Subject: 2 g servo for micro helicopters

Hello,

We make components for micro model helicopters and want our own 2 g rotary servo, for new machines and as a spare. Two of them tilt a swashplate. We plan 500,000 a year at a works cost below US$2.00 each.

The frames exist. The case drops through a 16.5 x 8.5 mm opening and hangs on two 1.4 mm screws, 19.4 mm apart along it. The output axis stands 3.9 mm from their midpoint, on the centre line. There is room for 12 mm below and 14 mm above the mounting face, and for 26 mm in length. Pushrods of 0.8 mm wire hook on at a radius of 4.6 or 6.4 mm. The servo should weigh 2 g without its lead.

At 4.8 V we need 0.0196 N m at stall and 60 degrees in 0.08 s unloaded. It must carry 0.1 kg at the outer radius on 0.34 W. In flight one lithium cell supplies 3.3 to 4.2 V, and the receiver allows 0.2 A per servo. Pulses come at 50 Hz, centred on 1.5 ms: 1 to 2 ms gives 90 degrees, wider pulses up to 180. A crash or a bad signal may drive it past that at full torque. The 100 mm lead ends in a PicoBlade 51021-0300 plug, and people do pull on the wires.

It works indoors from -10 to 50 °C, under random vibration of 0.04 g²/Hz. Our repair bench must be able to open it, change worn parts and close it again.

We have our own toolroom, turning, stamping, die casting, gear cutting, plastics moulding down to very small parts, board assembly and benches for fine assembly. The usual suppliers bring us motors, sensors, bearings, fasteners, wire and connectors.

Please send us a design.

Regards,
Purchasing and product planning

# The design

**What fits through an 8.5 mm opening**

The opening decides most of this servo. I make the case 16.2 x 8.2 mm, which leaves 0.15 mm a side. With 0.55 mm walls the inside is 7.1 mm wide, so no wheel can be much over 6.8 mm.

Stall torque gives 19.6 / 6.4 = 3.1 N at the outer pushrod and 19.6 / 4.6 = 4.3 N at the inner one. The running load of 0.1 kg at 6.4 mm is 6.3 mN m, about a third of stall. 60 degrees in 0.08 s is 125 rpm.

Mass picks the motor. A coreless can of 4 x 8 mm weighs 0.45 g and gives 0.1 mN m at stall and 35,500 rpm free. A 6 mm can of the same length would weigh about 1 g, half the servo. With the small one, speed allows a ratio of at most 35,500 / 125 = 284. If greased gears pass 73 %, torque asks for 19.6 / (0.1 x 0.73) = 268. I settle on 274:1.

The motor can't lie across a 7.1 mm room. Lengthwise it would need a right-angle first stage. Upright, it hangs from 1.1 mm below the gear floor almost to the bottom, and every shaft is parallel.

**274:1 on two shafts**

Three stages would need 6.5:1 each. At 4.0 mm centres, with 9 and 59 teeth, the module is 8 / 68 = 0.12, and a pinion on a 0.6 mm pin keeps only 0.1 mm between root and bore. Four stages work: 9:44, 9:41, 9:31 and 7:25, at modules 0.15, 0.16, 0.2 and 0.25. The thinnest pinion wall on the pin is then 0.23 mm.

Five separate axes would take about 16 mm between the first and last centres alone. So the compound gears alternate between two shafts and climb. The first and third turn on a steel pin 4.0 mm from the output, the second on the output's own axis. The motor stands 53 x 0.15 / 2 = 3.975 mm beyond the pin.

Faces grow with the load: 0.5, 0.8, 1.1 and 3.1 mm. The last mesh carries 19.6 / 3.125 = 6.3 N. Over face and module that is 6.3 / (3.1 x 0.25) = 8 MPa before the tooth form is counted. With one pair loaded at its tips I estimate 25 MPa in nylon and 36 in acetal, to be tested.

Each mesh runs acetal on nylon, because unlike plastics wear less on each other. The motor pinion, second gear and output gear are acetal; the first and third are PA6. Where the weaker nylon is the pinion, a profile shift of +0.45 thickens its teeth.

The pin is hardened, 0.6 x 9 mm. Standing free, it would lean nearly 0.2 mm under the last pinion's 6.3 / cos 20° = 6.7 N at 4.7 mm, so a blind bore in the top cover holds its upper end.

**Output, sensing and stops**

A potentiometer sits directly under the output and reads its angle without gear play. A magnet and Hall sensor would not wear, but the cost target decides for the potentiometer. Its 0.8 mm shaft also carries the second gear and the foot of the output gear.

Cost also rules out a ball bearing at the top. The 3.2 mm journal runs in the cover. If link and tooth loads add up, it sees about 10.5 N on 3.2 x 0.87 mm, under 4 MPa, which slow acetal on nylon carries greased.

For overdriving, a lug on the output gear meets ribs in the cover 100 degrees each side of neutral, 10 beyond the controlled range. At stall the contact sees 19.6 / 2.525 = 7.8 N on 0.95 x 0.4 mm, or 20 MPa. The potentiometer's 220 degrees cover the 200 between stops.

**A case that holds gear centres**

Pin, potentiometer and motor must share one piece, and both its faces must be open for assembly. That gives a middle case with a cover on each side. A two-piece shell would still need a separate gear plate. An aluminium case would ignore damp, but at 2.7 against 1.13 g/cm³ it would turn 0.8 g of case into 1.9 g. I mould all three pieces in PA6, which fills thin walls and is tough in the ears.

The mounting ears, 0.55 mm thick, belong to the top cover. The worst pull is 4.3 N at the inner hole, 10.1 mm up, at the ends of travel, where it tips the case sideways over the ears' edges. Each screw then holds 4.3 x 10.1 / 3.9 / 2 = 5.6 N, and the ear bends at the case wall with 5.6 x 1.6 / (7.8 x 0.55² / 6) = 23 MPa, which is to be tested.

At this volume the gears and horn are moulded too. The case pieces have 0.5 degrees of draft, and the upper two are cored at thick spots. The compound gears have pin gates sunk in dimples, so that a vestige stays clear of what lies below.

The price is precision. Bores, seats and teeth need ±0.01 mm and axes a 0.02 mm zone, which means micro-moulding tools tuned on first articles. With every limit, play and damp at their worst, a mesh closes by 0.03 or opens by 0.09 mm, and that is all it can stand. Two pegs, one in a hole and one in a slot, align the top cover.

**Wires, board and closing up**

The two-layer FR4 board, 9.1 x 6.8 mm, lies at the lower seam beside the motor. The potentiometer's legs solder into it, and the lead and motor wires go to pads on its open underside. The motor wires have a slack bow, so vibration doesn't work their joints. A tongue of the middle case squeezes the 0.75 mm cores into a 0.6 mm gap. It is dovetailed, so a pull on the lead can't bend it out.

Pin and potentiometer go in from above, then the motor with its pinion from below, then board, solder and bottom cover. The gears drop on in order, with a nylon washer under the output gear. Silicone grease with PTFE suits the temperature range. The top cover closes the train, and horn and horn screw come last. Three 0.8 mm screws hold the case, one from above and two from below. Glue or snaps would save their 0.17 g but would not suit a repair bench; this way all gears but the motor's pinion can be changed without unsoldering.

**Against the brief**

- Opening, hole pitch, axis and pushrod radii: met. Pushrod holes are 0.9 mm, ear holes 1.8 mm. The case has to go in tilted, lead end first, because the 0.75 mm cores don't fit the gap beside it.
- Room: met, with 10.3 mm below, 11.4 above and 23.1 long, screw heads included.
- Mass: missed. I estimate 2.13 g without the lead's wires; the case is 0.8 g of it. The horn screw is only 1.0 x 4 mm with a small pan head, as a 1.4 mm one with a flange would add 0.07 g. Thinner case walls must take out the other 0.13 g; how thin has to be worked out, as it may cost stiffness between the gear centres.
- Stall torque: to be tested at room temperature, missed at 50 °C. 0.1 x 274 x 0.73 = 20.0 mN m is only 2 % over the mark, and dry gears would miss it. With 43 teeth on the first wheel it would be 19.5, just under. A winding at 50 °C has 12 % more resistance and would miss it too, so a stronger motor has to be found, and its current and mass worked out again.
- Speed: to be tested. It needs 34,200 of the motor's 35,500 rpm, which leaves 4 % for gear drag and the run-up from rest. If that is too little, the new motor must be faster as well.
- Running load on 0.34 W: to be tested. I expect 4 mA for the board, 32 for motor drag and 34 for the load, 70 mA in all.
- Current: met at stall, with 4.8 V / 36 ohm + 4 mA = 137 mA. In a reversal it rests on the controller's program, which is still to be written. A plain reversal at full speed would briefly draw 2 x 133 - 32 + 4 = 238 mA and miss the 0.2 A. So the program must first short the motor through its bridge, with a current that doesn't pass through the receiver, until the potentiometer shows half speed. The reversal then draws 133 + (133 - 32) / 2 + 4 = 188 mA at room temperature. At -10 °C the winding falls to 32 ohm and 4.8 V would drive about 210 mA, so for the cold the program must brake further, to about a third of full speed. What that costs in response is to be tested.
- One-cell supply: to be tested. At 3.3 V torque and speed fall to 3.3 / 4.8 = 69 % or less, so 60 degrees takes at least 0.12 s.
- Travel: the mechanics allow it, with 200 degrees between stops. The response to the pulses rests on the controller's program, to be tested. Overdriving at full torque: 20 MPa at the stops, to be tested. The blow of the running rotor comes on top and has to be worked out for lug and teeth.
- Plug and lead length: met, with a 51021-0300 about 100 mm from the case. Pull on the lead, temperature and vibration: to be tested.
- Repair: to be tested. The case opens by screws, but the output gear must be pulled off the potentiometer's shaft before the other gears come out. Motor, with its pinion, and potentiometer must be unsoldered, and whether their seats, once crushed, centre a new one is to be tested.
- 500,000 a year: all plastic pieces that we make are moulded for it; the tight tools are the risk.
- Cost: not costed, so US$2.00 isn't shown. It needs prices for the bought parts and our own moulding, board and bench times. Plain bearings, moulded gears and the potentiometer serve it.

Two trade-offs remain. Running play leaves an estimated 2 degrees at the horn, and the case is not sealed, which indoor use allows.

The model that follows doesn't have the lighter case yet, and the controller's program with the gentler reversal is not in it either. Both hold up its release, as do the motor and the costing.

design.py (build123d, millimetres) builds the pieces and their assembly, and ends with product, the parts list, where each made piece names the folder of its shop programs. Its other words: bodies: what moves as one, the first standing still; joins: how the copies of a body hold; joints: a tree, each at 0 in the pose drawn; stops: copies that meet at the end of a range; couples: gears, screws, belts and cables; cables: drawn only; order: each copy with the way it comes from, and how far; show: about six seconds of the product at work; stands: false if it is held, hung or bolted down; mounted: what a wall, door or bench holds; part_of: the larger machine; yearly: how many are made in a year; spec: the ratings, loads, sizes and flows of such a product; drives: what moves each axis; tools: tool points with their payload; tolerances: datums, sizes and fits that matter, by piece. Part 1 of 2:

FILE: design.py
"""Micro 2 g RC servo: coreless motor, four spur stages, potentiometer feedback and a control board in a three-piece case."""

import math

from build123d import *


# Case. X runs from the lead end to the motor end.
LENGTH, WIDTH, CORNER_R = 16.2, 8.2, 0.6
BOTTOM_H, MIDDLE_H = 3.8, 6.0
EDGE_R, FOOT_R = 0.2, 0.35
WALL, INNER_R, DRAFT = 0.55, 0.25, 0.5
LAP_T, LAP_H, LAP_LEAD_IN = 0.25, 0.5, 0.1  # lip of the bottom cover
RECESS_D, SUNK = 7.1, 1.25  # the first wheel and the potentiometer lie below the gear floor
RIB_T, RIB_OUT, RIB_XS = 0.5, 0.55, (-4.4, 0.6)  # ribs that hold the board
CORINGS, CORING_D = [(-7.05, 1.75), (-7.05, -1.75), (-5.85, -3.1)], 0.7

# Fits of micro-moulded pieces
SEAM_PLAY, CLEAR = 0.05, 0.1  # a side
RUN_PLAY, JOURNAL_PLAY, END_PLAY, STACK_PLAY = 0.02, 0.04, 0.1, 0.15
SEAT_PLAY, SEAT_CRUSH = 0.04, 0.06  # motor and potentiometer: free all round, and centred by three flats
PIN_PRESS, CRUSH = 0.01, 0.03  # small bores: tight all round, and across their flats
LEAD_IN, SMALL_LEAD_IN, BORE_LEAD_IN = 0.2, 0.08, 0.03
BAND, POSITION = 0.01, 0.02  # limits of bores, seats and teeth, and the zone that their axes lie in

# Axes
OUTPUT_X = -3.9
CENTRES, MOTOR_CENTRES = 4.0, 3.975
PIN_X = OUTPUT_X + CENTRES
MOTOR_X = PIN_X + MOTOR_CENTRES
SWING, OVERRUN = 90, 10  # the controller's range each way, and on to the stop; pulses of 1 to 2 ms use half of the range

# Top cover. Heights are above the gear floor, which is the upper seam.
DECK_H, DECK_BEVEL = 4.0, 0.9
TOWER_H, TOWER_R, PIN_TOWER_R, WAIST_R = 6.6, 4.3, 2.5, 0.6
PAD_L, PAD_W, PAD_H, PAD_OFFSET = 2.7, 2.3, 0.6, 0.65
COLLAR_D, COLLAR_H, CROWN_TAPER = 5.6, 0.4, 5
MARK_X, MARK_D, MARK_DEPTH, PIP_D = 5.0, 1.9, 0.2, 0.8
EAR_SPAN, EAR_W, EAR_T, EAR_SHOULDER, EAR_CORNER_R = 23.1, 7.8, 0.55, 9.8, 1.2
EAR_PITCH, EAR_HOLE = 19.4, 1.8
NOTCH_R, NOTCH_DEPTH = 0.9, 0.65
CEILING = TOWER_H - WALL
PIN_BOSS_D, NOTCH_WALL, STOP_ANGLE, STOP_CORING_R = 1.6, 0.35, 35, 3.0

# Screws
SCREW_INSET = 1.0
SCREW_X, SCREW_Y = LENGTH / 2 - SCREW_INSET, WIDTH / 2 - SCREW_INSET
UPPER_SCREW = (-SCREW_X, -SCREW_Y)
LOWER_SCREWS = [(SCREW_X, -SCREW_Y), (SCREW_X, SCREW_Y)]  # the second keeps the seams shut at the back
CASE_SCREWS = [UPPER_SCREW, *LOWER_SCREWS]
FREE_CORNER = (-SCREW_X, SCREW_Y)
SCREW_POINT, TIP_ROOM = 0.25, 0.5  # the point is a share of the diameter
CASE_HEAD_D, CASE_HEAD_H, CASE_HEAD_R, CASE_RECESS = 1.6, 0.5, 0.35, 0.95
CASE_SCREW_D, CASE_SCREW_PITCH, UPPER_SCREW_L, LOWER_SCREW_L = 0.8, 0.25, 14, 12
CASE_CLEAR, CASE_PILOT, PILOT_DEPTH, COLUMN_R = 0.95, 0.62, 2.8, 0.9
HORN_HEAD_D, HORN_HEAD_H, HORN_HEAD_R, HORN_RECESS = 2.0, 0.6, 0.35, 1.1
HORN_SCREW_D, HORN_SCREW_PITCH, HORN_SCREW_L, HORN_CLEAR, HORN_PILOT = 1.0, 0.35, 4, 1.15, 0.78

# Two pegs on the gear floor set the top cover: one in a round hole, one in a slot.
PEG_D, PEG_H, PEG_X, PEG_SLOT_L, PEG_WALL = 0.8, 0.9, 6.8, 1.3, 0.45
ROUND_PEG, SLOT_PEG = FREE_CORNER, (PEG_X, 0)

# Gear train, 274 : 1, acetal on nylon in each mesh, greased.
# Each pair would mesh tight 0.04 inside its centres, which gives 0.03 of backlash. It runs free from 0.03 under them,
# and keeps a contact ratio over 1 to 0.09 over them (the first pair, on one running fit, to 0.075).
# The nylon has the thicker teeth. One pair alone at stall, loaded at its tips, bends at 25 MPa in nylon and 36 in acetal.
PRESSURE_ANGLE, ROOT_R = 20, 0.3  # the root's height is in modules
# Module and teeth, then profile shift, addendum and dedendum in modules
MOTOR_PINION, FIRST_WHEEL = (0.15, 9, 0.2, 1.05, 1.3), (0.15, 44, -0.45, 1.2, 1.2)
FIRST_PINION, SECOND_WHEEL = (0.16, 9, 0.45, 0.95, 1.55), (0.16, 41, -0.7, 1.45, 1.05)
SECOND_PINION, THIRD_WHEEL = (0.2, 9, 0.0, 1.15, 1.1), (0.2, 31, -0.2, 1.0, 1.2)
THIRD_PINION, OUTPUT_WHEEL = (0.25, 7, 0.45, 0.85, 1.35), (0.25, 25, -0.6, 1.25, 0.9)
FIRST_FACE, SECOND_FACE, THIRD_FACE, OUTPUT_FACE, WHEEL_GAP = 0.5, 0.8, 1.1, 3.1, 0.2
FIRST_GAP, SECOND_GAP, THIRD_GAP = 0.3, 0.3, 0.25  # under each compound wheel: its gate's vestige passes with all end play taken up
SHROUD_D, FIRST_SHROUD, SECOND_SHROUD = 2.6, 0.1, 0.15  # back the feet of the first two pinions
TOOTH_LEAD_IN, TOOTH_END = 0.25, 0.8  # the last pinion tapers to this share of its size
GREASE = "silicone grease with PTFE, NLGI 1, 4 mg: on all teeth, the gear pin, the potentiometer shaft and the output journal"
GATE_AT, DIMPLE_D, DIMPLE_DEPTH = 1.6, 1.0, 0.2  # sunk gate under each compound wheel
DEEP_DIMPLE = 0.35  # where the gate passes over the teeth of another wheel
WASHER_D, WASHER_BORE, WASHER_T = 1.4, 0.9, 0.1
PINION_L, PINION_BORE_L = 1.65, 0.95  # the shaft bottoms in the bore, which sets the pinion's height
PIN_D, PIN_L, PIN_DEPTH = 0.6, 9, 2.5
FIRST_Z = FIRST_GAP - SUNK
SECOND_Z = FIRST_Z + FIRST_FACE + SECOND_GAP
THIRD_Z = SECOND_Z + SECOND_FACE + THIRD_GAP
OUTPUT_Z = THIRD_Z + THIRD_FACE + WHEEL_GAP
THIRD_TOP = OUTPUT_Z + OUTPUT_FACE + STACK_PLAY
WASHER_Z = OUTPUT_Z - END_PLAY - WASHER_T
STOP_Z, LUG_TOP = OUTPUT_Z + OUTPUT_FACE + WHEEL_GAP, CEILING - STACK_PLAY

# Output shaft and horn
JOURNAL_D, SHOULDER_D, STOP_GAP = 3.2, 3.8, 0.15
SPLINE_D, SPLINE_ROOT, SPLINE_TEETH, SPLINE_L, SPLINE_PLAY = 3.0, 2.6, 16, 3.0, 0.01
LUG_R, LUG_ANGLE = 3.0, 40  # the lug swings past the pads behind the cover's notches
RING_D, HUB_D, RING_DEPTH, RING_TAPER, SPOKES, SPOKE_W = 4.2, 2.0, 2.0, 3, 3, 0.8  # coring under the output wheel
HORN_Z, HORN_D, HORN_H, HORN_R, HORN_FOOT_R = 7.2, 5.4, 3.6, 0.85, 0.4
ARM_L, ARM_ROOT_W, ARM_TIP_W = 7.7, 3.4, 2.8
ARM_T, LINK_HOLES, LINK_D = 1.4, (4.6, 6.4), 0.9

# Motor: coreless 408
MOTOR_D, MOTOR_L, MOTOR_SHAFT_D, MOTOR_SHAFT_L = 4.0, 8.0, 0.6, 1.1
KNURL_D, KNURL_ROOT, KNURL_RIDGES, KNURL_L = 0.66, 0.54, 10, 0.65  # straight, behind a plain tip that pilots the pinion
MOTOR_CAP_D, MOTOR_CAP_L, MOTOR_WIRE_D = 3.6, 0.8, 0.3
END_PLATE, MAGNET_L, COIL_D, COIL_T, AIR_GAP = 0.5, 5.2, 3.3, 0.2, 0.1
MOTOR_DEPTH, SLEEVE_L, PINION_HOLE = 1.1, 3.0, 2.4  # the bottom cover backs the motor up
PINION_TOP = MOTOR_SHAFT_L - MOTOR_DEPTH - PINION_BORE_L + PINION_L
VOLTS, WINDING_OHMS, IDLE_MA, RATED_MA = 4.8, 36, 4, 70
STALL_MA = round(1000 * VOLTS / WINDING_OHMS) + IDLE_MA
STALL_TORQUE = 0.0196  # N m at the output, as asked; 0.1 mN m through the greased gears at 73 % gives 0.0200

# Potentiometer and board
POT_D, POT_H, POT_LEDGE, POT_BEARING_L = 5.8, 1.9, 0.7, 1.3
POT_SHAFT_D, POT_COLLAR_D, POT_FLAT, POT_KEY_L = 0.8, 1.0, 0.25, 3.6  # the flat is from the axis
POT_GRIP_L, KEY_GRIP_L = 1.0, 1.8  # well and socket are tight only for this last part of the way in
TAB_W, TAB_T, TAB_H, TAB_LEAD_IN = 3.0, 1.1, 1.6, 0.3
LEG_X, LEG_D, LEG_L = -6.3, 0.35, 3.35
BOARD_X0, BOARD_X1, BOARD_W, BOARD_T, BOARD_R = -7.35, 1.75, 6.8, 0.6, 0.5
PAD_PITCH, SOLDER_HOLE = 1.15, 0.55
LEAD_PAD_X, LEAD_PAD_L, MOTOR_PAD_X, MOTOR_PAD_Y, WIRE_PAD_W = -4.75, 1.2, 0.85, 2.45, 0.8  # on the open face of the board

# Lead, and its plug to Molex PicoBlade 51021-0300: three ways at 1.25 mm
WIRE_D, LEAD_Z = 0.75, 1.0
LEAD_SLOT_W, LEAD_PINCH, DOVETAIL, TONGUE_LEAD_IN = 2.9, 0.15, 60, 0.25
PLUG_PITCH, PLUG_L, PLUG_W, PLUG_T, PLUG_RIB = 1.25, 4.0, 4.25, 2.0, 0.5
PLUG_FLANGE_W, PLUG_FLANGE_L, PLUG_FLANGE_T = 5.5, 0.9, 3.0
CONTACT_W, CONTACT_T, CONTACT_L, CONTACT_STRIP, BLADE_HOLE, LANCE_X = 0.9, 1.3, 3.4, 0.07, 0.45, 2.4
PLUG_PLACE = Location((-11.0, -36.9, 2.95), (0, -6, -122))

# Heights in the product: the heads of the lower screws touch the floor.
BASE = CASE_HEAD_H
SEAM = BASE + BOTTOM_H
FLOOR = SEAM + MIDDLE_H

ON_BASE = (Align.CENTER, Align.CENTER, Align.MIN)
FROM_TOP = (Align.CENTER, Align.CENTER, Align.MAX)
UP, DOWN = (0, 0, 1), (0, 0, -1)


def level(z):
    return Plane.XY.offset(z)


def polar(radius, degrees):
    return radius * math.cos(math.radians(degrees)), radius * math.sin(math.radians(degrees))


def plan(inset=0.0):
    """The outline of the case, set in all round."""
    with BuildSketch(mode=Mode.PRIVATE) as outline:
        RectangleRounded(LENGTH - 2 * inset, WIDTH - 2 * inset, max(CORNER_R - inset, INNER_R))
    return outline.sketch


def corner(screw, radius):
    """A round about a case screw or peg, run out through both walls of its corner."""
    with BuildSketch(mode=Mode.PRIVATE) as column:
        with Locations(tuple(at + math.copysign(radius, at) for at in screw)):
            RectangleRounded(4 * radius, 4 * radius, radius)
    return column.sketch


def lead_slot(play=0.0):
    """The notch for the lead in plan: a dovetail, so that a pull on the lead can't bend the tongue out."""
    width = LEAD_SLOT_W - 2 * play + 2 * WALL / math.tan(math.radians(DOVETAIL))
    with BuildSketch(mode=Mode.PRIVATE) as slot:
        with Locations(((WALL - LENGTH) / 2, 0)):
            Trapezoid(width, WALL, DOVETAIL, rotation=90)
    return slot.sketch


def towers(inset=0.0):
    """The outline of the gear tower, square at the lead end, and of the small tower over the pin."""
    with BuildSketch(mode=Mode.PRIVATE) as outline:
        with Locations((OUTPUT_X, 0)):
            Circle(TOWER_R - inset)
            Rectangle(LENGTH, 2 * WIDTH, align=(Align.MAX, Align.CENTER))
        with Locations((PIN_X, 0)):
            Circle(PIN_TOWER_R - inset)
        fillet(outline.vertices().filter_by_position(Axis.X, OUTPUT_X + 1, PIN_X), WAIST_R + inset)
    return outline.sketch


def bevel(inset=0.0):
    """What the bevel takes off the end of the deck, in side view."""
    with BuildSketch(Plane.XZ, mode=Mode.PRIVATE) as wedge:
        with Locations((LENGTH / 2, DECK_H)):
            Rectangle(DECK_BEVEL * math.sqrt(2) + 2 * inset, 4 * DECK_BEVEL, rotation=45)
    return wedge.sketch


def wheel_recess(grow=0.0):
    """The outline of the recess for the first two wheels."""
    with BuildSketch(mode=Mode.PRIVATE) as outline:
        with Locations((OUTPUT_X, 0), (PIN_X, 0)):
            Circle(RECESS_D / 2 + grow)
    return outline.sketch


def board_ribs():
    with BuildSketch(mode=Mode.PRIVATE) as ribs:
        with Locations([(x, side * (WIDTH / 2 - WALL)) for x in RIB_XS for side in (1, -1)]):
            Rectangle(RIB_T, 2 * RIB_OUT)
    return ribs.sketch


def sector(inner, outer, start, end):
    with BuildSketch(mode=Mode.PRIVATE) as ring:
        with BuildLine():
            ThreePointArc(polar(outer, start), polar(outer, (start + end) / 2), polar(outer, end))
            Line(polar(outer, end), polar(inner, end))
            ThreePointArc(polar(inner, end), polar(inner, (start + end) / 2), polar(inner, start))
            Line(polar(inner, start), polar(outer, start))
        make_face()
    return ring.sketch


def teeth(module, count, shift, addendum, dedendum, turn=0.0):
    """An involute spur outline with rounded roots, and a tooth at the angle turn."""
    pressure = math.radians(PRESSURE_ANGLE)
    pitch_r = module * count / 2
    base_r = pitch_r * math.cos(pressure)
    root_r = pitch_r + module * (shift - dedendum)
    tip_r = pitch_r + module * (shift + addendum)
    form_r = max(base_r, root_r + module * ROOT_R)
    thickness = math.pi / 2 + 2 * shift * math.tan(pressure)

    def half(radius):
        roll = math.acos(min(base_r / radius, 1))
        return math.degrees(thickness / count + math.tan(pressure) - pressure - math.tan(roll) + roll)

    flank = [form_r + (tip_r - form_r) * share for share in (0, 0.15, 0.5, 1)]
    step, edges = 360 / count, []
    for mid in (turn + k * step for k in range(count)):
        edges += [Edge.make_spline([Vector(polar(r, mid + side * half(r))) for r in flank]) for side in (-1, 1)]
        edges.append(Edge.make_three_point_arc(*(polar(tip_r, mid + side * half(tip_r)) for side in (-1, 0, 1))))
        edges.append(Edge.make_three_point_arc(polar(form_r, mid + half(form_r)), polar(root_r, mid + step / 2), polar(form_r, mid + step - half(form_r))))
    outline = Face(Wire(edges))
    return outline if outline.normal_at().Z > 0 else -outline


def gap_ahead(wheel):
    """The outline of a wheel with a gap between two teeth toward +X."""
    return teeth(*wheel, 180 / wheel[1])


def serration(play=0.0):
    """The output spline."""
    step = 360 / SPLINE_TEETH
    tooth = ((SPLINE_ROOT, -0.38), (SPLINE_D, -0.12), (SPLINE_D, 0.12), (SPLINE_ROOT, 0.38))
    with BuildSketch(mode=Mode.PRIVATE) as spline:
        Polygon(*[polar(d / 2 + play, (k + share) * step) for k in range(SPLINE_TEETH) for d, share in tooth], align=None)
    return spline.sketch


def flatted(play=0.0, flat_play=0.0):
    """The keyed end of the potentiometer shaft, or its socket, with play on the diameter and across the flat."""
    with BuildSketch(mode=Mode.PRIVATE) as key:
        Circle((POT_SHAFT_D + play) / 2)
        with Locations((POT_FLAT + flat_play - play / 2, 0)):
            Rectangle(POT_SHAFT_D, 2 * POT_SHAFT_D, align=(Align.MIN, Align.CENTER), mode=Mode.SUBTRACT)
    return key.sketch


def crush_bore(shaft, play, crush):
    """A bore with three flats, one of them toward +X, which centre what is pressed in and give way to it."""
    with BuildSketch(mode=Mode.PRIVATE) as bore:
        Circle((shaft + play) / 2)
        RegularPolygon((shaft - crush) / 2, 3, major_radius=False, rotation=60, mode=Mode.INTERSECT)
    return bore.sketch


def bore_up(diameter, depth, lead_in):
    """A hole that runs up from the present place, with a chamfered mouth."""
    Cylinder(diameter / 2, depth, align=ON_BASE, mode=Mode.SUBTRACT)
    Cone(diameter / 2 + lead_in, diameter / 2, lead_in, align=ON_BASE, mode=Mode.SUBTRACT)


def bore_down(diameter, depth, lead_in):
    """A hole that runs down from the present place, with a chamfered mouth."""
    Cylinder(diameter / 2, depth, align=FROM_TOP, mode=Mode.SUBTRACT)
    Cone(diameter / 2, diameter / 2 + lead_in, lead_in, align=FROM_TOP, mode=Mode.SUBTRACT)


def top_cover_skin():
    """The outside of the top cover, solid. Z = 0 is the upper seam."""
    with BuildPart() as deck:
        extrude(plan(), DECK_H, taper=DRAFT)
        extrude(bevel(), WIDTH, both=True, mode=Mode.SUBTRACT)
        fillet(deck.edges().filter_by(lambda e: e.bounding_box().min.Z > DECK_H / 2), EDGE_R)

    with BuildPart() as skin:
        extrude(plan(), TOWER_H, taper=DRAFT)
        extrude(towers(), TOWER_H, taper=DRAFT, mode=Mode.INTERSECT)
        fillet(skin.edges().group_by(Axis.Z)[-1], EDGE_R)
        add(deck.part)

        # Collar round the output shaft, pad over the pin, a notch in each corner of the tower, round mark in the deck
        with BuildSketch(level(TOWER_H)):
            with Locations((OUTPUT_X, 0)):
                Circle(COLLAR_D / 2)
        extrude(amount=COLLAR_H, taper=CROWN_TAPER)
        fillet(skin.edges().group_by(Axis.Z)[-1], EDGE_R)
        with BuildSketch(level(TOWER_H)):
            with Locations((PIN_X + PAD_OFFSET, 0)):
                SlotOverall(PAD_L, PAD_W)
        extrude(amount=PAD_H, taper=CROWN_TAPER)
        fillet(skin.edges().group_by(Axis.Z)[-1], EDGE_R)
        for place in (UPPER_SCREW, FREE_CORNER):
            extrude(level(TOWER_H - NOTCH_DEPTH) * corner(place, NOTCH_R), TOWER_H, mode=Mode.SUBTRACT)
        with BuildSketch(level(DECK_H)):
            with Locations((MARK_X, 0)):
                Circle(MARK_D / 2)
                Circle(PIP_D / 2, mode=Mode.SUBTRACT)
        extrude(amount=-MARK_DEPTH, mode=Mode.SUBTRACT)

        # Ears
        with BuildSketch() as ears:
            with BuildLine():
                for side in (1, -1):
                    ThreePointArc((side * EAR_SHOULDER, -EAR_W / 2), (side * EAR_SPAN / 2, 0), (side * EAR_SHOULDER, EAR_W / 2))
                    Line((-EAR_SHOULDER, side * EAR_W / 2), (EAR_SHOULDER, side * EAR_W / 2))
            make_face()
            fillet(ears.vertices(), EAR_CORNER_R)
        extrude(amount=EAR_T)
        on_ears = skin.edges().filter_by_position(Axis.Z, EAR_T - 0.01, EAR_T + 0.01)
        fillet(on_ears.filter_by(lambda e: SCREW_X < abs(e.center().X) < LENGTH / 2 and abs(e.center().Y) < EAR_W / 2 - CLEAR), INNER_R)
    return skin.part


def make_top_cover():
    with BuildPart() as low_room:
        extrude(plan(WALL), DECK_H - WALL, taper=DRAFT)
        extrude(bevel(WALL), WIDTH, both=True, mode=Mode.SUBTRACT)
        fillet(low_room.edges().filter_by(lambda e: e.bounding_box().min.Z > DECK_H / 2), EDGE_R)

    with BuildPart() as room:
        extrude(plan(WALL), CEILING, taper=DRAFT)
        extrude(towers(WALL), CEILING, taper=DRAFT, mode=Mode.INTERSECT)
        fillet(room.edges().group_by(Axis.Z)[-1], EDGE_R)
        add(low_room.part)

        # Columns for screws and pegs, pads behind the notches, boss for the pin and backing of the mark
        for place in (*CASE_SCREWS, ROUND_PEG):
            extrude(corner(place, COLUMN_R), CEILING, taper=-DRAFT, mode=Mode.SUBTRACT)
        with BuildSketch():
            with Locations((LENGTH / 2, 0)):
                SlotOverall(LENGTH - 2 * PEG_X + PEG_SLOT_L + 2 * PEG_WALL, PEG_D + 2 * PEG_WALL)
        extrude(amount=DECK_H, taper=-DRAFT, mode=Mode.SUBTRACT)
        for place in (UPPER_SCREW, FREE_CORNER):
            extrude(level(STOP_Z) * corner(place, NOTCH_R + NOTCH_WALL), TOWER_H, mode=Mode.SUBTRACT)
        with Locations((PIN_X, 0, THIRD_TOP + STACK_PLAY)):
            Cylinder(PIN_BOSS_D / 2, TOWER_H, align=ON_BASE, mode=Mode.SUBTRACT)
        with Locations((MARK_X, 0, DECK_H - WALL)):
            Cone(MARK_D / 2 + MARK_DEPTH, MARK_D / 2 + WALL, MARK_DEPTH, align=FROM_TOP, mode=Mode.SUBTRACT)

        # The two cored stops that the lug of the output gear meets
        face = 180 - SWING - OVERRUN - LUG_ANGLE / 2
        with BuildSketch(level(STOP_Z)):
            with Locations((OUTPUT_X, 0)):
                for start in (face - STOP_ANGLE, -face):
                    add(sector(SHOULDER_D / 2 + STOP_GAP, TOWER_R, start, start + STOP_ANGLE))
                with Locations([polar(STOP_CORING_R, side * (face - STOP_ANGLE / 2)) for side in (1, -1)]):
                    Circle(CORING_D / 2, mode=Mode.SUBTRACT)
        extrude(amount=TOWER_H, mode=Mode.SUBTRACT)

    with BuildPart() as cover:
        add(top_cover_skin())
        add(room.part, mode=Mode.SUBTRACT)
        with Locations((OUTPUT_X, 0, CEILING)):
            bore_up(JOURNAL_D + JOURNAL_PLAY, TOWER_H, SMALL_LEAD_IN)
        with Locations((PIN_X, 0, THIRD_TOP + STACK_PLAY)):
            bore_up(PIN_D + RUN_PLAY, PIN_L - PIN_DEPTH - THIRD_TOP, LEAD_IN)
        with Locations(ROUND_PEG):
            bore_up(PEG_D + RUN_PLAY, CEILING - NOTCH_DEPTH, LAP_LEAD_IN)
        with BuildSketch():
            with Locations(SLOT_PEG):
                SlotOverall(PEG_SLOT_L, PEG_D + RUN_PLAY)
        extrude(amount=PILOT_DEPTH, mode=Mode.SUBTRACT)
        chamfer(cover.edges(Select.LAST).group_by(Axis.Z)[0], LAP_LEAD_IN)
        with Locations(UPPER_SCREW):
            Cylinder(CASE_CLEAR / 2, TOWER_H, align=ON_BASE, mode=Mode.SUBTRACT)
        with Locations(LOWER_SCREWS):
            bore_up(CASE_PILOT, PILOT_DEPTH, LEAD_IN)
        with GridLocations(EAR_PITCH, 0, 2, 1):
            Cylinder(EAR_HOLE / 2, EAR_T, align=ON_BASE, mode=Mode.SUBTRACT)
    return cover.part


def middle_case_skin():
    """The outside of the middle case, solid. Z = 0 is the lower seam."""
    with BuildPart() as skin:
        extrude(plan(), MIDDLE_H, taper=DRAFT)
    return skin.part


def make_middle_case():
    under, recess, seat = MIDDLE_H - WALL, MIDDLE_H - SUNK, MIDDLE_H - MOTOR_DEPTH
    well = recess - POT_H

    # Rebate for the lip of the bottom cover, with a flared mouth
    with BuildPart() as rebate:
        extrude(plan(WALL - LAP_T - SEAM_PLAY), LAP_H + SEAM_PLAY)
        extrude(plan(WALL - LAP_T - SEAM_PLAY - SMALL_LEAD_IN), SMALL_LEAD_IN, taper=45)
        for screw in CASE_SCREWS:
            extrude(corner(screw, COLUMN_R), MIDDLE_H, mode=Mode.SUBTRACT)
        extrude(lead_slot(SEAM_PLAY), MIDDLE_H, mode=Mode.SUBTRACT)

    with BuildPart() as room:
        extrude(plan(WALL), under, taper=DRAFT)
        fillet(room.edges().group_by(Axis.Z)[-1], EDGE_R)
        for screw in CASE_SCREWS:
            extrude(corner(screw, COLUMN_R), under, taper=-DRAFT, mode=Mode.SUBTRACT)

        # Floor of the recess, well for the potentiometer, boss for the pin, sleeve for the motor, and the ribs that tie them
        with BuildSketch(level(recess - WALL)):
            with Locations((PIN_X, 0)):
                Circle(RECESS_D / 2 + WALL)
                Rectangle(LENGTH, WIDTH, align=(Align.MAX, Align.CENTER))
        extrude(amount=MIDDLE_H, mode=Mode.SUBTRACT)
        with BuildSketch(level(well - WALL)):
            with Locations((OUTPUT_X, 0)):
                Circle(POT_D / 2 + WALL)
                Rectangle(POT_D / 2, WIDTH)
                Rectangle(WIDTH, TAB_W + WALL, align=(Align.MAX, Align.CENTER))
                Rectangle(WIDTH, WIDTH, align=(Align.MAX, Align.MAX))
            with Locations((PIN_X, 0)):
                Circle(PIN_BOSS_D / 2)
                Rectangle(CENTRES, RIB_T)
            with Locations((MOTOR_X, 0)):
                Rectangle(RIB_T, WIDTH)
        extrude(amount=MIDDLE_H, mode=Mode.SUBTRACT)
        with Locations((MOTOR_X, 0, seat - SLEEVE_L)):
            Cone(MOTOR_D / 2 + WALL, MOTOR_D / 2 + WALL + SEAM_PLAY, MOTOR_DEPTH + SLEEVE_L, align=ON_BASE, mode=Mode.SUBTRACT)

        # Ribs that the board stops on
        extrude(level(BOARD_T) * board_ribs(), MIDDLE_H, taper=-DRAFT, mode=Mode.SUBTRACT)
        add(rebate.part)

    # Tongue that pinches the lead; its corners lead it into the notch
    with BuildPart() as tongue:
        extrude(lead_slot(SEAM_PLAY), BOTTOM_H - LEAD_Z - (WIRE_D - LEAD_PINCH) / 2, dir=DOWN)
        chamfer(tongue.edges().group_by(Axis.Z)[0].filter_by(Axis.Y, reverse=True), TONGUE_LEAD_IN)

    with BuildPart() as case:
        add(middle_case_skin())
        add(room.part, mode=Mode.SUBTRACT)
        add(tongue.part)

        # Pegs that set the top cover; recess, and thrust boss of the first gear
        with Locations([(*peg, MIDDLE_H) for peg in (ROUND_PEG, SLOT_PEG)]):
            Cylinder(PEG_D / 2, PEG_H, align=ON_BASE)
        chamfer(case.edges().group_by(Axis.Z)[-1], LEAD_IN)
        extrude(level(recess) * wheel_recess(), SUNK, mode=Mode.SUBTRACT)
        with Locations((PIN_X, 0, recess)):
            Cylinder(PIN_BOSS_D / 2, FIRST_GAP, align=ON_BASE)

        # Well for the potentiometer. Its terminal tab finds the slot in the ledge before the flats take hold
        extrude(Location((OUTPUT_X, 0, well)) * crush_bore(POT_D, SEAT_PLAY, SEAT_CRUSH), POT_H, mode=Mode.SUBTRACT)
        with Locations((OUTPUT_X, 0, recess)):
            bore_down(POT_D + SEAT_PLAY, POT_H - POT_GRIP_L - LEAD_IN, LAP_LEAD_IN)
        with Locations((OUTPUT_X, 0, well + POT_GRIP_L)):
            Cone(POT_D / 2 - SEAT_CRUSH, (POT_D + SEAT_PLAY) / 2, LEAD_IN, align=ON_BASE, mode=Mode.SUBTRACT)
        with BuildSketch(level(well)):
            with Locations((OUTPUT_X, 0)):
                Circle(POT_D / 2 - POT_LEDGE)
                Rectangle(POT_D, TAB_W + 2 * SEAM_PLAY, align=(Align.MAX, Align.CENTER))
                Circle((POT_D + SEAT_PLAY) / 2, mode=Mode.INTERSECT)
        extrude(amount=-WALL, mode=Mode.SUBTRACT)

        # Seat of the pin
        extrude(Location((PIN_X, 0, MIDDLE_H - PIN_DEPTH)) * crush_bore(PIN_D, -PIN_PRESS, CRUSH), PIN_DEPTH, mode=Mode.SUBTRACT)
        with Locations((PIN_X, 0, MIDDLE_H + FIRST_Z)):
            Cone(PIN_D / 2 - SMALL_LEAD_IN, PIN_D / 2 + SMALL_LEAD_IN, 2 * SMALL_LEAD_IN, align=FROM_TOP, mode=Mode.SUBTRACT)

        # Sleeve of the motor. The shoulder that the motor stops on is open under the first wheel
        extrude(Location((MOTOR_X, 0, seat - SLEEVE_L)) * crush_bore(MOTOR_D, SEAT_PLAY, SEAT_CRUSH), SLEEVE_L, mode=Mode.SUBTRACT)
        with Locations((MOTOR_X, 0, seat - SLEEVE_L)):
            Cone(MOTOR_D / 2 + LEAD_IN, MOTOR_D / 2 - LEAD_IN, 2 * LEAD_IN, align=ON_BASE, mode=Mode.SUBTRACT)
        with BuildSketch(level(seat)):
            add(wheel_recess())
            with Locations((MOTOR_X, 0)):
                add(crush_bore(MOTOR_D, SEAT_PLAY, SEAT_CRUSH), mode=Mode.INTERSECT)
                Circle(PINION_HOLE / 2)
        extrude(amount=MOTOR_DEPTH, mode=Mode.SUBTRACT)
        with Locations(CASE_SCREWS):
            Cylinder(CASE_CLEAR / 2, MIDDLE_H, align=ON_BASE, mode=Mode.SUBTRACT)

        # Cored between the well and the walls, and under the peg, against sink marks
        with Locations([(x, y, well - WALL) for x, y in CORINGS]):
            Cylinder(CORING_D / 2, POT_H, align=ON_BASE, mode=Mode.SUBTRACT)
        with Locations((*ROUND_PEG, recess - WALL)):
            Cylinder(CORING_D / 2, SUNK, align=ON_BASE, mode=Mode.SUBTRACT)
    return case.part


def bottom_cover_skin():
    """The outside of the bottom cover, solid. Z = 0 is the lower seam."""
    with BuildPart() as skin:
        extrude(plan(), BOTTOM_H, dir=DOWN, taper=DRAFT)
        fillet(skin.edges().group_by(Axis.Z)[0], FOOT_R)
    return skin.part


def make_bottom_cover():
    with BuildPart() as room:
        extrude(plan(WALL), BOTTOM_H - WALL, dir=DOWN, taper=DRAFT)
        fillet(room.edges().group_by(Axis.Z)[0], EDGE_R)

        # Screw columns, and the ribs that keep the board up
        for screw in CASE_SCREWS:
            extrude(corner(screw, COLUMN_R), BOTTOM_H, dir=DOWN, taper=-DRAFT, mode=Mode.SUBTRACT)
        extrude(level(-END_PLAY) * board_ribs(), BOTTOM_H, dir=DOWN, taper=-DRAFT, mode=Mode.SUBTRACT)

    # Lip, cut back at the screw columns and at the notch for the lead
    notch_w = lead_slot().bounding_box().size.Y
    with BuildPart() as lip:
        extrude(plan(WALL - LAP_T), LAP_H)
        chamfer(lip.edges().group_by(Axis.Z)[-1], LAP_LEAD_IN)
        with BuildSketch():
            add(plan(WALL))
            for screw in CASE_SCREWS:
                add(corner(screw, COLUMN_R + 2 * CLEAR))
            with Locations((-LENGTH / 2, 0)):
                Rectangle(4 * WALL, notch_w + 2 * TONGUE_LEAD_IN)
        extrude(amount=LAP_H, mode=Mode.SUBTRACT)

    with BuildPart() as cover:
        add(bottom_cover_skin())
        add(room.part, mode=Mode.SUBTRACT)
        add(lip.part)

        # Notch for the lead
        with BuildSketch(level(LEAD_Z - (WIRE_D - LEAD_PINCH) / 2 - BOTTOM_H)):
            add(lead_slot())
            with Locations((WALL - LENGTH / 2, 0)):
                Rectangle(WALL, notch_w, align=(Align.MIN, Align.CENTER))
        extrude(amount=2 * BOTTOM_H, mode=Mode.SUBTRACT)
        with Locations(UPPER_SCREW):
            bore_down(CASE_PILOT, PILOT_DEPTH, LEAD_IN)
        with Locations(LOWER_SCREWS):
            Cylinder(CASE_CLEAR / 2, BOTTOM_H, align=FROM_TOP, mode=Mode.SUBTRACT)
    return cover.part


def make_motor_pinion():
    """Z = 0 is its closed end. The knurl of the motor shaft cuts its own keyways in the bore."""
    with BuildPart() as pinion:
        extrude(teeth(*MOTOR_PINION, 180), PINION_L)
        with Locations((0, 0, PINION_L)):
            bore_down(MOTOR_SHAFT_D - PIN_PRESS, PINION_BORE_L, BORE_LEAD_IN)
    return pinion.part


def compound_gear(wheel, face, pinion, height, shaft, dimple, shroud=0.0, lead_in=0.0):
    """A wheel with the next stage's pinion on top, free on its shaft. lead_in: the length over which the pinion's teeth taper."""
    with BuildPart() as gear:
        extrude(wheel, face)
        extrude(pinion, height - lead_in)
        if shroud:
            Cylinder(SHROUD_D / 2, face + shroud, align=ON_BASE)
        if lead_in:
            loft([level(height - lead_in) * pinion, level(height) * pinion.scale(TOOTH_END, about=(0, 0, 0))], ruled=True)
        bore_up(shaft + RUN_PLAY, height, BORE_LEAD_IN)
        with Locations((GATE_AT, 0)):
            Cone(DIMPLE_D / 2, DIMPLE_D / 2 - SMALL_LEAD_IN, dimple, align=ON_BASE, mode=Mode.SUBTRACT)
    return gear.part


def make_first_gear():
    return compound_gear(gap_ahead(FIRST_WHEEL), FIRST_FACE, teeth(*FIRST_PINION, 180), THIRD_Z - FIRST_Z, PIN_D, DIMPLE_DEPTH, shroud=FIRST_SHROUD)


def make_second_gear():
    return compound_gear(gap_ahead(SECOND_WHEEL), SECOND_FACE, teeth(*SECOND_PINION), WASHER_Z - SECOND_Z, POT_SHAFT_D, DEEP_DIMPLE, shroud=SECOND_SHROUD)


def make_third_gear():
    return compound_gear(teeth(*THIRD_WHEEL), THIRD_FACE, teeth(*THIRD_PINION, 180), THIRD_TOP - THIRD_Z, PIN_D, DEEP_DIMPLE, lead_in=TOOTH_LEAD_IN)


def make_output_gear():
    """Wheel, stop lug, journal and spline. It slides onto the flat of the potentiometer shaft and into mesh, and only then is pressed home."""
    shoulder = LUG_TOP - OUTPUT_Z
    top = HORN_Z + SPLINE_L - OUTPUT_Z
    with BuildPart() as gear:
        Cylinder(JOURNAL_D / 2, top - SPLINE_L - END_PLAY, align=ON_BASE)
        chamfer(gear.edges().sort_by(Axis.Z)[-1], SMALL_LEAD_IN)
        Cylinder(SHOULDER_D / 2, shoulder, align=ON_BASE)
        extrude(sector(JOURNAL_D / 2, LUG_R, 180 - LUG_ANGLE / 2, 180 + LUG_ANGLE / 2), shoulder)
        extrude(gap_ahead(OUTPUT_WHEEL), OUTPUT_FACE)
        extrude(serration(), top)
        with BuildSketch():
            Circle(RING_D / 2)
            Circle(HUB_D / 2, mode=Mode.SUBTRACT)
        extrude(amount=RING_DEPTH, taper=RING_TAPER, mode=Mode.SUBTRACT)
        fillet(gear.edges().filter_by_position(Axis.Z, RING_DEPTH - 0.01, RING_DEPTH + 0.01).filter_by(GeomType.CIRCLE), EDGE_R)
        with BuildSketch(level(DIMPLE_DEPTH)):
            with PolarLocations(GATE_AT, SPOKES, start_angle=180):
                Rectangle(GATE_AT, SPOKE_W)
        extrude(amount=RING_DEPTH)
        extrude(flatted(-PIN_PRESS, -CRUSH), POT_KEY_L, mode=Mode.SUBTRACT)
        extrude(flatted(RUN_PLAY, RUN_PLAY), POT_KEY_L - KEY_GRIP_L, mode=Mode.SUBTRACT)
        Cone(POT_SHAFT_D / 2 + SMALL_LEAD_IN, POT_FLAT - 2 * CRUSH, LEAD_IN, align=ON_BASE, mode=Mode.SUBTRACT)
        with Locations((0, 0, top)):
            bore_down(HORN_PILOT, HORN_SCREW_L - (HORN_H - SPLINE_L) + TIP_ROOM, LEAD_IN)
    return gear.part


def make_horn():
    tip = ARM_L - ARM_TIP_W / 2
    with BuildPart() as arm:
        with BuildSketch(level(HORN_H - ARM_T)):
            with BuildLine():
                flanks = Polyline((ARM_TIP_W / 2, tip), (ARM_ROOT_W / 2, 0), (-ARM_ROOT_W / 2, 0), (-ARM_TIP_W / 2, tip))
                TangentArc(flanks @ 1, flanks @ 0, tangent=flanks % 1)
            make_face()
        extrude(amount=ARM_T)
        fillet(arm.edges().group_by(Axis.Z)[-1].sort_by(Axis.Y)[1:], EDGE_R)

    with BuildPart() as horn:
        Cylinder(HORN_D / 2, HORN_H, align=ON_BASE)
        fillet(horn.edges().sort_by(Axis.Z)[-1], HORN_R)
        fillet(horn.edges().sort_by(Axis.Z)[0], HORN_FOOT_R)
        add(arm.part)
        root = horn.edges().filter_by_position(Axis.Z, HORN_H - ARM_T - 0.01, HORN_H - ARM_T + 0.01).filter_by(GeomType.CIRCLE)
        fillet(root.sort_by(Axis.Y)[0], HORN_FOOT_R)
        extrude(serration(SPLINE_PLAY), SPLINE_L, mode=Mode.SUBTRACT)
        Cone(SPLINE_D / 2 + LEAD_IN, SPLINE_ROOT / 2, 2 * LEAD_IN, align=ON_BASE, mode=Mode.SUBTRACT)
        Cylinder(HORN_CLEAR / 2, HORN_H, align=ON_BASE, mode=Mode.SUBTRACT)
        with Locations([(0, reach) for reach in LINK_HOLES]):
            Cylinder(LINK_D / 2, HORN_H, align=ON_BASE, mode=Mode.SUBTRACT)
    return horn.part


def make_board():
    """Notched for the screw column, which also lets it in one way only."""
    with BuildPart() as board:
        with BuildSketch() as outline:
            with Locations(((BOARD_X0 + BOARD_X1) / 2, 0)):
                RectangleRounded(BOARD_X1 - BOARD_X0, BOARD_W, BOARD_R)
            add(corner(UPPER_SCREW, COLUMN_R + 2 * CLEAR), mode=Mode.SUBTRACT)
            with Locations([(LEG_X, k * PAD_PITCH) for k in (-1, 0, 1)]):
                Circle(SOLDER_HOLE / 2, mode=Mode.SUBTRACT)
        extrude(outline.sketch, BOARD_T)
    return board.part


def cross_screw(head, thread, length, recess):
    """A blunt tapping screw for plastics, with a cross recess. head: the corners (r, z, radius) of its half outline above the bearing face."""
    top, point = head[-1][1], SCREW_POINT * thread
    with BuildPart() as screw:
        with BuildSketch(Plane.XZ) as profile:
            Polygon((0, -length), (thread / 2 - point, -length), (thread / 2, point - length), (thread / 2, 0), *[(r, z) for r, z, _ in head], (0, top), align=None)
            for r, z, radius in head:
                if radius:
                    fillet(profile.vertices().sort_by_distance((r, z, 0))[0], radius)
        revolve(axis=Axis.Z)
        for side in (Plane.XZ, Plane.YZ):
            with BuildSketch(side):
                with Locations((0, top)):
                    Trapezoid(recess, 0.45 * recess, 52, align=(Align.CENTER, Align.MIN), rotation=180)
            extrude(amount=0.11 * recess, both=True, mode=Mode.SUBTRACT)
    return screw.part


def make_case_screw(length):
    head = [(CASE_HEAD_D / 2, 0, 0), (CASE_HEAD_D / 2, CASE_HEAD_H, CASE_HEAD_R)]
    return cross_screw(head, CASE_SCREW_D, length, CASE_RECESS)


def make_horn_screw():
    head = [(HORN_HEAD_D / 2, 0, 0), (HORN_HEAD_D / 2, HORN_HEAD_H, HORN_HEAD_R)]
    return cross_screw(head, HORN_SCREW_D, HORN_SCREW_L, HORN_RECESS)


def make_gear_pin():
    with BuildPart() as pin:
        Cylinder(PIN_D / 2, PIN_L, align=ON_BASE)
        chamfer(pin.edges().filter_by(GeomType.CIRCLE), SMALL_LEAD_IN)
    return pin.part


def make_thrust_washer():
    with BuildPart() as washer:
        Cylinder(WASHER_D / 2, WASHER_T, align=ON_BASE)
        Hole(WASHER_BORE / 2)
    return washer.part


def make_motor():
    """Can, inner magnet and rear cap. Z = 0 is the front face."""
    can = MOTOR_L - MOTOR_CAP_L
    with BuildPart() as motor:
        Cylinder(MOTOR_D / 2, can, align=FROM_TOP)
        fillet(motor.edges().sort_by(Axis.Z)[-1], EDGE_R)
        Cylinder(MOTOR_CAP_D / 2, MOTOR_L, align=FROM_TOP)
        with Locations((0, 0, -END_PLATE)):
            Cylinder(COIL_D / 2 + AIR_GAP, can - END_PLATE - AIR_GAP, align=FROM_TOP, mode=Mode.SUBTRACT)
        Cylinder(COIL_D / 2 - COIL_T - AIR_GAP, END_PLATE + MAGNET_L, align=FROM_TOP)
        Cylinder((MOTOR_SHAFT_D + RUN_PLAY) / 2, can - AIR_GAP, align=FROM_TOP, mode=Mode.SUBTRACT)
    return motor.part


def make_motor_rotor():
    """Knurled shaft, commutator hub and the ironless winding, a cup round the magnet."""
    heel = MOTOR_CAP_L - MOTOR_L + AIR_GAP
    with BuildPart() as rotor:
        with Locations((0, 0, heel)):
            Cylinder(MOTOR_SHAFT_D / 2, MOTOR_SHAFT_L - heel, align=ON_BASE)
        chamfer(rotor.edges().sort_by(Axis.Z)[-1], SMALL_LEAD_IN)
        with Locations((0, 0, MOTOR_SHAFT_L - PINION_BORE_L)):
            Cylinder(KNURL_D / 2, KNURL_L, align=ON_BASE, mode=Mode.SUBTRACT)
        with BuildSketch(level(MOTOR_SHAFT_L - PINION_BORE_L)):
            Polygon(*[polar((KNURL_ROOT if k % 2 else KNURL_D) / 2, k * 180 / KNURL_RIDGES) for k in range(2 * KNURL_RIDGES)], align=None)
        extrude(amount=KNURL_L)
        with Locations((0, 0, -END_PLATE - AIR_GAP - MAGNET_L)):
            Cylinder(COIL_D / 2, END_PLATE, align=FROM_TOP)
        with BuildSketch(level(-END_PLATE - AIR_GAP)):
            Circle(COIL_D / 2)
            Circle(COIL_D / 2 - COIL_T, mode=Mode.SUBTRACT)
        extrude(amount=-MAGNET_L)
    return rotor.part


def make_potentiometer():
    """Body, tapered terminal tab and three legs. Z = 0 is the face toward the gears."""
    with BuildPart() as pot:
        Cylinder(POT_D / 2, POT_H, align=FROM_TOP)
        chamfer(pot.edges().sort_by(Axis.Z)[0], SMALL_LEAD_IN)
        with BuildSketch(Plane.YZ.offset(LEG_X - OUTPUT_X)) as tab:
            with Locations((0, -POT_H)):
                Rectangle(TAB_W, TAB_H, align=(Align.CENTER, Align.MAX))
            chamfer(tab.vertices().group_by(Axis.Y)[0], TAB_LEAD_IN)
        extrude(amount=TAB_T / 2, both=True)
        with BuildSketch(level(-POT_H)):
            Circle(POT_D)
            Circle(POT_D / 2 - CLEAR, mode=Mode.SUBTRACT)
        extrude(amount=-TAB_H, mode=Mode.SUBTRACT)
        with Locations([(LEG_X - OUTPUT_X, k * PAD_PITCH, -POT_H) for k in (-1, 0, 1)]):
            Cylinder(LEG_D / 2, LEG_L, align=FROM_TOP)
        Cylinder((POT_SHAFT_D + RUN_PLAY) / 2, POT_BEARING_L, align=FROM_TOP, mode=Mode.SUBTRACT)
    return pot.part


def make_potentiometer_shaft():
    """Its collar carries the second gear; the flat keys it to the output gear. Z = 0 is the potentiometer's face."""
    with BuildPart() as shaft:
        Cylinder(POT_SHAFT_D / 2, POT_BEARING_L, align=FROM_TOP)
        Cylinder(POT_SHAFT_D / 2, SUNK + OUTPUT_Z - END_PLAY, align=ON_BASE)
        Cylinder(POT_COLLAR_D / 2, SUNK + SECOND_Z, align=ON_BASE)
        extrude(flatted(), SUNK + OUTPUT_Z + POT_KEY_L)
        chamfer(shaft.edges().group_by(Axis.Z)[-1], SMALL_LEAD_IN)
    return shaft.part


def make_plug():
    """The lead enters at X = 0; the three ways lie one above the other."""
    ways = [(0, k * PLUG_PITCH) for k in (-1, 0, 1)]
    with BuildPart() as plug:
        with BuildSketch(Plane.YZ):
            Rectangle(PLUG_T, PLUG_W)
        extrude(amount=PLUG_L)
        chamfer(plug.edges().group_by(Axis.X)[-1], EDGE_R)
        with BuildSketch(Plane.YZ):
            with Locations(((PLUG_T - PLUG_FLANGE_T) / 2, 0)):
                RectangleRounded(PLUG_FLANGE_T, PLUG_FLANGE_W, EDGE_R)
        extrude(amount=PLUG_FLANGE_L)

        # Polarising ribs
        with BuildSketch(Plane.YZ):
            with Locations([(-PLUG_T / 2, side * (PLUG_W - PLUG_RIB) / 2) for side in (1, -1)]):
                Rectangle(2 * PLUG_RIB, PLUG_RIB)
        extrude(amount=PLUG_L - PLUG_RIB)

        # Blade holes; cavities, and windows for the contacts' lances
        with BuildSketch(Plane.YZ):
            with Locations(ways):
                Rectangle(BLADE_HOLE, BLADE_HOLE)
        extrude(amount=PLUG_L, mode=Mode.SUBTRACT)
        with BuildSketch(Plane.YZ):
            with Locations(ways):
                Rectangle(CONTACT_T, CONTACT_W)
        extrude(amount=CONTACT_L + END_PLAY, mode=Mode.SUBTRACT)
        with Locations([(LANCE_X, -PLUG_T / 2, z) for _, z in ways]):
            Box(PLUG_FLANGE_L, PLUG_T / 2, BLADE_HOLE, mode=Mode.SUBTRACT)
    return plug.part


def make_plug_contact():
    with BuildPart() as contact:
        with BuildSketch(Plane.YZ.offset(END_PLAY)):
            RectangleRounded(CONTACT_T, CONTACT_W, EDGE_R)
            RectangleRounded(CONTACT_T - 2 * CONTACT_STRIP, CONTACT_W - 2 * CONTACT_STRIP, EDGE_R - CONTACT_STRIP, mode=Mode.SUBTRACT)
        extrude(amount=CONTACT_L)
    return contact.part

if __name__ == "__main__":
    assembly = Compound(children=[
        Location((0, 0, SEAM)) * make_middle_case(),  # Middle case-1
        Location((0, 0, FLOOR)) * make_top_cover(),  # Top cover-1
        Location((0, 0, SEAM)) * make_bottom_cover(),  # Bottom cover-1
        Location((MOTOR_X, 0, FLOOR - MOTOR_DEPTH)) * make_motor(),  # Motor-1
        Location((MOTOR_X, 0, FLOOR - MOTOR_DEPTH)) * make_motor_rotor(),  # Motor rotor-1
        Location((MOTOR_X, 0, FLOOR + PINION_TOP), (180, 0, 0)) * make_motor_pinion(),  # Motor pinion-1
        Location((PIN_X, 0, FLOOR - PIN_DEPTH)) * make_gear_pin(),  # Gear pin-1
        Location((OUTPUT_X, 0, FLOOR - SUNK)) * make_potentiometer(),  # Potentiometer-1
        Location((OUTPUT_X, 0, FLOOR - SUNK)) * make_potentiometer_shaft(),  # Potentiometer shaft-1
        Location((PIN_X, 0, FLOOR + FIRST_Z)) * make_first_gear(),  # First gear-1
        Location((OUTPUT_X, 0, FLOOR + SECOND_Z)) * make_second_gear(),  # Second gear-1
        Location((PIN_X, 0, FLOOR + THIRD_Z)) * make_third_gear(),  # Third gear-1
        Location((OUTPUT_X, 0, FLOOR + WASHER_Z)) * make_thrust_washer(),  # Thrust washer-1
        Location((OUTPUT_X, 0, FLOOR + OUTPUT_Z)) * make_output_gear(),  # Output gear-1
        Location((0, 0, SEAM)) * make_board(),  # Control board-1
        Location((*UPPER_SCREW, FLOOR + TOWER_H - NOTCH_DEPTH)) * make_case_screw(UPPER_SCREW_L),  # Upper case screw-1
        *[Location((*screw, BASE), (180, 0, 0)) * make_case_screw(LOWER_SCREW_L) for screw in LOWER_SCREWS],  # Lower case screw
        Location((OUTPUT_X, 0, FLOOR + HORN_Z)) * make_horn(),  # Horn-1
        Location((OUTPUT_X, 0, FLOOR + HORN_Z + HORN_H), (0, 0, 20)) * make_horn_screw(),  # Horn screw-1
        PLUG_PLACE * make_plug(),  # Plug-1
        *[PLUG_PLACE * Location((0, 0, k * PLUG_PITCH)) * make_plug_contact() for k in (1, 0, -1)],  # Plug contact
    ])


def hinge(name, x):
    return {"name": name, "type": "hinge", "on": "case", "moves": name, "at": [x, 0, FLOOR], "axis": UP}


def mesh(fast, slow, pinion, wheel, between):
    return {"follows": fast, "drive": slow, "ratio": -wheel[1] / pinion[1], "between": between}


def tapping_screw(kind, d, pitch, length):
    thread = {"male": True, "d": d, "pitch": -pitch, "from": [0, 0, 0], "to": [0, 0, -length]}
    return {"bought": f"{kind} {d} x {length}", "material": "steel", "finish": "nickel", "threads": [thread]}


def close_round(at, z, d):
    """A bore, peg or journal that is held to a micro-moulder's limits."""
    return {"at": [*at, z], "d": d, "size": [-BAND, BAND], "position": POSITION}


def close_flats(x, z, d):
    """The three flats of a seat, which touch a circle of diameter d."""
    return [{"at": [x + u, v, z], "place": BAND} for u, v in (polar(d / 2, k * 120) for k in range(3))]


def wire(d, colour, points, ways):
    """A wire through points on the case. ways: its direction at some of them, by index; at the others it runs smoothly."""
    def way(k):
        return Vector(ways[k]) if k in ways else (Vector(points[k + 1]) - Vector(points[k])).normalized() + (Vector(points[k]) - Vector(points[k - 1])).normalized()

    return {"d": d, "finish": f"{colour} plastic", "through": [["case", list(p), list(way(k).normalized())] for k, p in enumerate(points)]}


LOOP = [(-12.3, -14.5, 1.7), (-16.0, -15.8, 2.1), (-20.0, -15.0, 2.4), (-27.0, -11.5, 2.8), (-31.0, -8.9, 3.0), (-31.6, -6.0, 3.2), (-28.6, -3.7, 3.4),
        (-24.0, -3.1, 3.8), (-19.3, -4.2, 4.1), (-12.9, -6.8, 4.5), (-9.4, -8.8, 4.6), (-7.1, -12.2, 4.6), (-5.5, -18.5, 4.3), (-5.6, -25.8, 3.8), (-7.9, -31.4, 3.2)]
MOTOR_WIRE_BOW = [(0.0, 1.0, 1.6), (-1.4, 1.9, 2.7), (-0.6, 2.45, 3.9)]


def lead_core(k, colour, bend):
    """One core, from its pad under the board through the notch, round its bend and the loop into its contact. k: 1 yellow, 0 red, -1 brown."""
    inside = [(LEAD_PAD_X + LEAD_PAD_L / 2, -k * PAD_PITCH, SEAM - WIRE_D / 2), ((WALL - LENGTH) / 2, -k * WIRE_D, BASE + LEAD_Z)]
    mouth, crimp = ((PLUG_PLACE * Location((x, 0, k * PLUG_PITCH))).position for x in (-0.3, 1.0))
    points = [*inside, *bend, *[(x, y, z + k * WIRE_D) for x, y, z in LOOP], mouth, crimp]
    return wire(WIRE_D, colour, points, {0: (-1, 0, -0.3), 1: (-1, -0.1, -0.1), len(points) - 2: crimp - mouth, len(points) - 1: crimp - mouth})


def motor_wire(side, colour):
    """From the motor's rear cap, in a slack bow, flat onto its pad under the board."""
    out = Vector(polar(1, 180 - side * 15))
    start = Vector(MOTOR_X, 0, FLOOR - MOTOR_DEPTH - MOTOR_L + MOTOR_CAP_L / 2) + out * MOTOR_CAP_D / 2
    points = [start, *[(x, side * y, z) for x, y, z in MOTOR_WIRE_BOW], (MOTOR_PAD_X, side * MOTOR_PAD_Y, SEAM - MOTOR_WIRE_D / 2)]
    return wire(MOTOR_WIRE_D, colour, points, {0: out, len(points) - 1: (1, 0, 0)})


BLACK_NYLON = {"material": "PA6", "finish": "black plastic"}
WHITE_NYLON = {"material": "PA6", "finish": "white plastic"}
ACETAL = {"material": "acetal (POM)", "finish": "white plastic"}
MOTOR = f"coreless DC motor 408, 4 x 8 mm, {VOLTS} V, {WINDING_OHMS} ohm, 0.1 mN m at stall, 35500 rpm, knurled {MOTOR_SHAFT_D} mm shaft"
POT = "servo potentiometer 5 kohm linear, 220 degrees, 5.8 mm, flatted 0.8 mm shaft of hardened steel"
PLUG = "Molex PicoBlade plug 51021-0300 with 50079 crimp contacts, 1 A"
LINK_AT = [OUTPUT_X, LINK_HOLES[-1], FLOOR + HORN_Z + HORN_H - ARM_T / 2]

product = {
    "name": "Micro 2 g RC servo",
    "yearly": 500000,
    "pieces": {
        "Top cover": {"folder": "top_cover", **BLACK_NYLON},
        "Middle case": {"folder": "middle_case", **BLACK_NYLON},
        "Bottom cover": {"folder": "bottom_cover", **BLACK_NYLON},
        "Motor pinion": {"folder": "motor_pinion", **ACETAL},
        "First gear": {"folder": "first_gear", **WHITE_NYLON},
        "Second gear": {"folder": "second_gear", **ACETAL},
        "Third gear": {"folder": "third_gear", **WHITE_NYLON},
        "Output gear": {"folder": "output_gear", **ACETAL},
        "Horn": {"folder": "horn", **ACETAL},
        "Control board": {"folder": "control_board", "material": "FR4", "finish": "green plastic"},
        "Motor": {"bought": MOTOR, "material": "steel", "finish": "nickel", "grams": 0.35},
        "Motor rotor": {"bought": MOTOR, "material": "copper", "finish": "copper", "grams": 0.1},
        "Potentiometer": {"bought": POT, "material": "PBT", "finish": "green plastic", "grams": 0.11},
        "Potentiometer shaft": {"bought": POT, "material": "steel", "finish": "stainless steel", "grams": 0.028},
        "Gear pin": {"bought": f"hardened needle pin {PIN_D} x {PIN_L}", "material": "steel", "finish": "stainless steel"},
        "Thrust washer": {"bought": "nylon shim washer 0.9 x 1.4 x 0.1", "material": "PA6", "finish": "grey plastic"},
        "Upper case screw": tapping_screw("cross pan head tapping screw PB", CASE_SCREW_D, CASE_SCREW_PITCH, UPPER_SCREW_L),
        "Lower case screw": tapping_screw("cross pan head tapping screw PB", CASE_SCREW_D, CASE_SCREW_PITCH, LOWER_SCREW_L),
        "Horn screw": tapping_screw("cross pan head tapping screw PB", HORN_SCREW_D, HORN_SCREW_PITCH, HORN_SCREW_L),
        "Plug": {"bought": PLUG, "material": "PA66", "finish": "white plastic", "grams": 0.03},
        "Plug contact": {"bought": PLUG, "material": "phosphor bronze", "finish": "tin", "grams": 0.007},
    },
    "bodies": {
        "case": ["Middle case-1"],
        "output": ["Output gear-1", "Potentiometer shaft-1", "Horn-1", "Horn screw-1"],
        "third gear": ["Third gear-1"],
        "second gear": ["Second gear-1"],
        "first gear": ["First gear-1"],
        "rotor": ["Motor rotor-1", "Motor pinion-1"],
    },
    "joins": [
        ["Motor-1", "Middle case-1", "press"],
        ["Motor pinion-1", "Motor rotor-1", "press"],
        ["Gear pin-1", "Middle case-1", "press"],
        ["Potentiometer-1", "Middle case-1", "press"],
        ["Output gear-1", "Potentiometer shaft-1", "press"],
        ["Control board-1", "Potentiometer-1", "solder"],
    ],
    "joints": [
        {**hinge("output", OUTPUT_X), "range": [-SWING, SWING]},
        hinge("third gear", PIN_X),
        hinge("second gear", OUTPUT_X),  # it turns freely on the potentiometer's shaft, which the case carries
        hinge("first gear", PIN_X),
        hinge("rotor", MOTOR_X),
    ],
    "stops": [{"joint": "output", "at": at, "between": ["Output gear-1", "Top cover-1"]} for at in (-SWING - OVERRUN, SWING + OVERRUN)],
    "couples": [
        mesh("third gear", "output", THIRD_PINION, OUTPUT_WHEEL, ["Third gear-1", "Output gear-1"]),
        mesh("second gear", "third gear", SECOND_PINION, THIRD_WHEEL, ["Second gear-1", "Third gear-1"]),
        mesh("first gear", "second gear", FIRST_PINION, SECOND_WHEEL, ["First gear-1", "Second gear-1"]),
        mesh("rotor", "first gear", MOTOR_PINION, FIRST_WHEEL, ["Motor pinion-1", "First gear-1"]),
    ],
    "drives": [{"joint": "output", "by": ["Motor-1", "Motor rotor-1"], "rated": round(STALL_TORQUE / 3, 4), "peak": STALL_TORQUE, "speed": 750, "brake": False}],
    "tools": [{"on": "Horn-1", "at": LINK_AT, "payload_kg": 0.1}],
    # One rail, 3.3 to 4.8 V from the receiver: 4 mA idle, 35 mA running, 70 mA at rated torque, 137 mA at stall, 188 mA in a reversal from half speed, through the plug (1 A) and the lead (red +, brown -) to J1.
    # Motor: H-bridge U2 (1.8 A), by the red and blue wires at M1. Position: the potentiometer's three legs at RV1, read by the controller U1.
    # Command: the yellow core, to U1. There is no brake, stop button or fan; with both its inputs low the bridge lets go, and with both high it shorts the motor, to slow it before a reversal.
    # U1 is programmed through the board's test pads; its program is not part of this design, and must brake the motor to half speed before each reversal
    "cables": [
        lead_core(1, "#d9ac12", [(-9.9, -4.1, 1.0), (-7.2, -7.8, 0.5), (-7.2, -10.7, 2.0), (-8.4, -12.5, 2.7)]),
        lead_core(0, "#c93222", [(-9.8, -1.7, 1.8), (-7.8, -7.3, 2.6), (-7.8, -10.0, 2.4), (-8.7, -12.1, 2.0)]),
        lead_core(-1, "#55302a", [(-10.0, -1.4, 0.5), (-7.6, -6.9, 1.1), (-7.9, -9.7, 1.4), (-8.9, -11.7, 1.3)]),
        motor_wire(-1, "red"),
        motor_wire(1, "blue"),
    ],
    "order": [
        {"put": ["Middle case-1"]},
        {"put": ["Gear pin-1"], "from": UP, "travel": 4},
        {"put": ["Potentiometer-1", "Potentiometer shaft-1"], "from": UP, "travel": 14},
        {"group": "motor", "steps": [{"put": ["Motor-1", "Motor rotor-1"]}, {"put": ["Motor pinion-1"], "from": UP, "travel": 4}]},
        {"put": ["@motor"], "from": DOWN, "travel": 12},
        {"put": ["Control board-1"], "from": DOWN, "travel": 6},
        # The plug comes crimped to the lead. Lead and motor wires are soldered here to their pads on the board's open face
        {"put": ["Plug-1", "Plug contact-1", "Plug contact-2", "Plug contact-3"], "from": (0, -1, 0), "travel": 10},
        {"put": ["Bottom cover-1"], "from": DOWN, "travel": 6},
        # Pin and shaft are greased before the gears go on, teeth and journal before the cover does.
        {"put": ["First gear-1"], "from": UP, "travel": 8},
        {"put": ["Second gear-1"], "from": UP, "travel": 8},
        {"put": ["Third gear-1"], "from": UP, "travel": 8},
        {"put": ["Thrust washer-1"], "from": UP, "travel": 6},
        {"put": ["Output gear-1"], "from": UP, "travel": 6},
        {"put": ["Top cover-1"], "from": UP, "travel": 12},
        {"put": ["Upper case screw-1"], "from": UP, "travel": 20},
        {"put": ["Lower case screw-1", "Lower case screw-2"], "from": DOWN, "travel": 14},
        {"put": ["Horn-1"], "from": UP, "travel": 5},
        {"put": ["Horn screw-1"], "from": UP, "travel": 5},
    ],
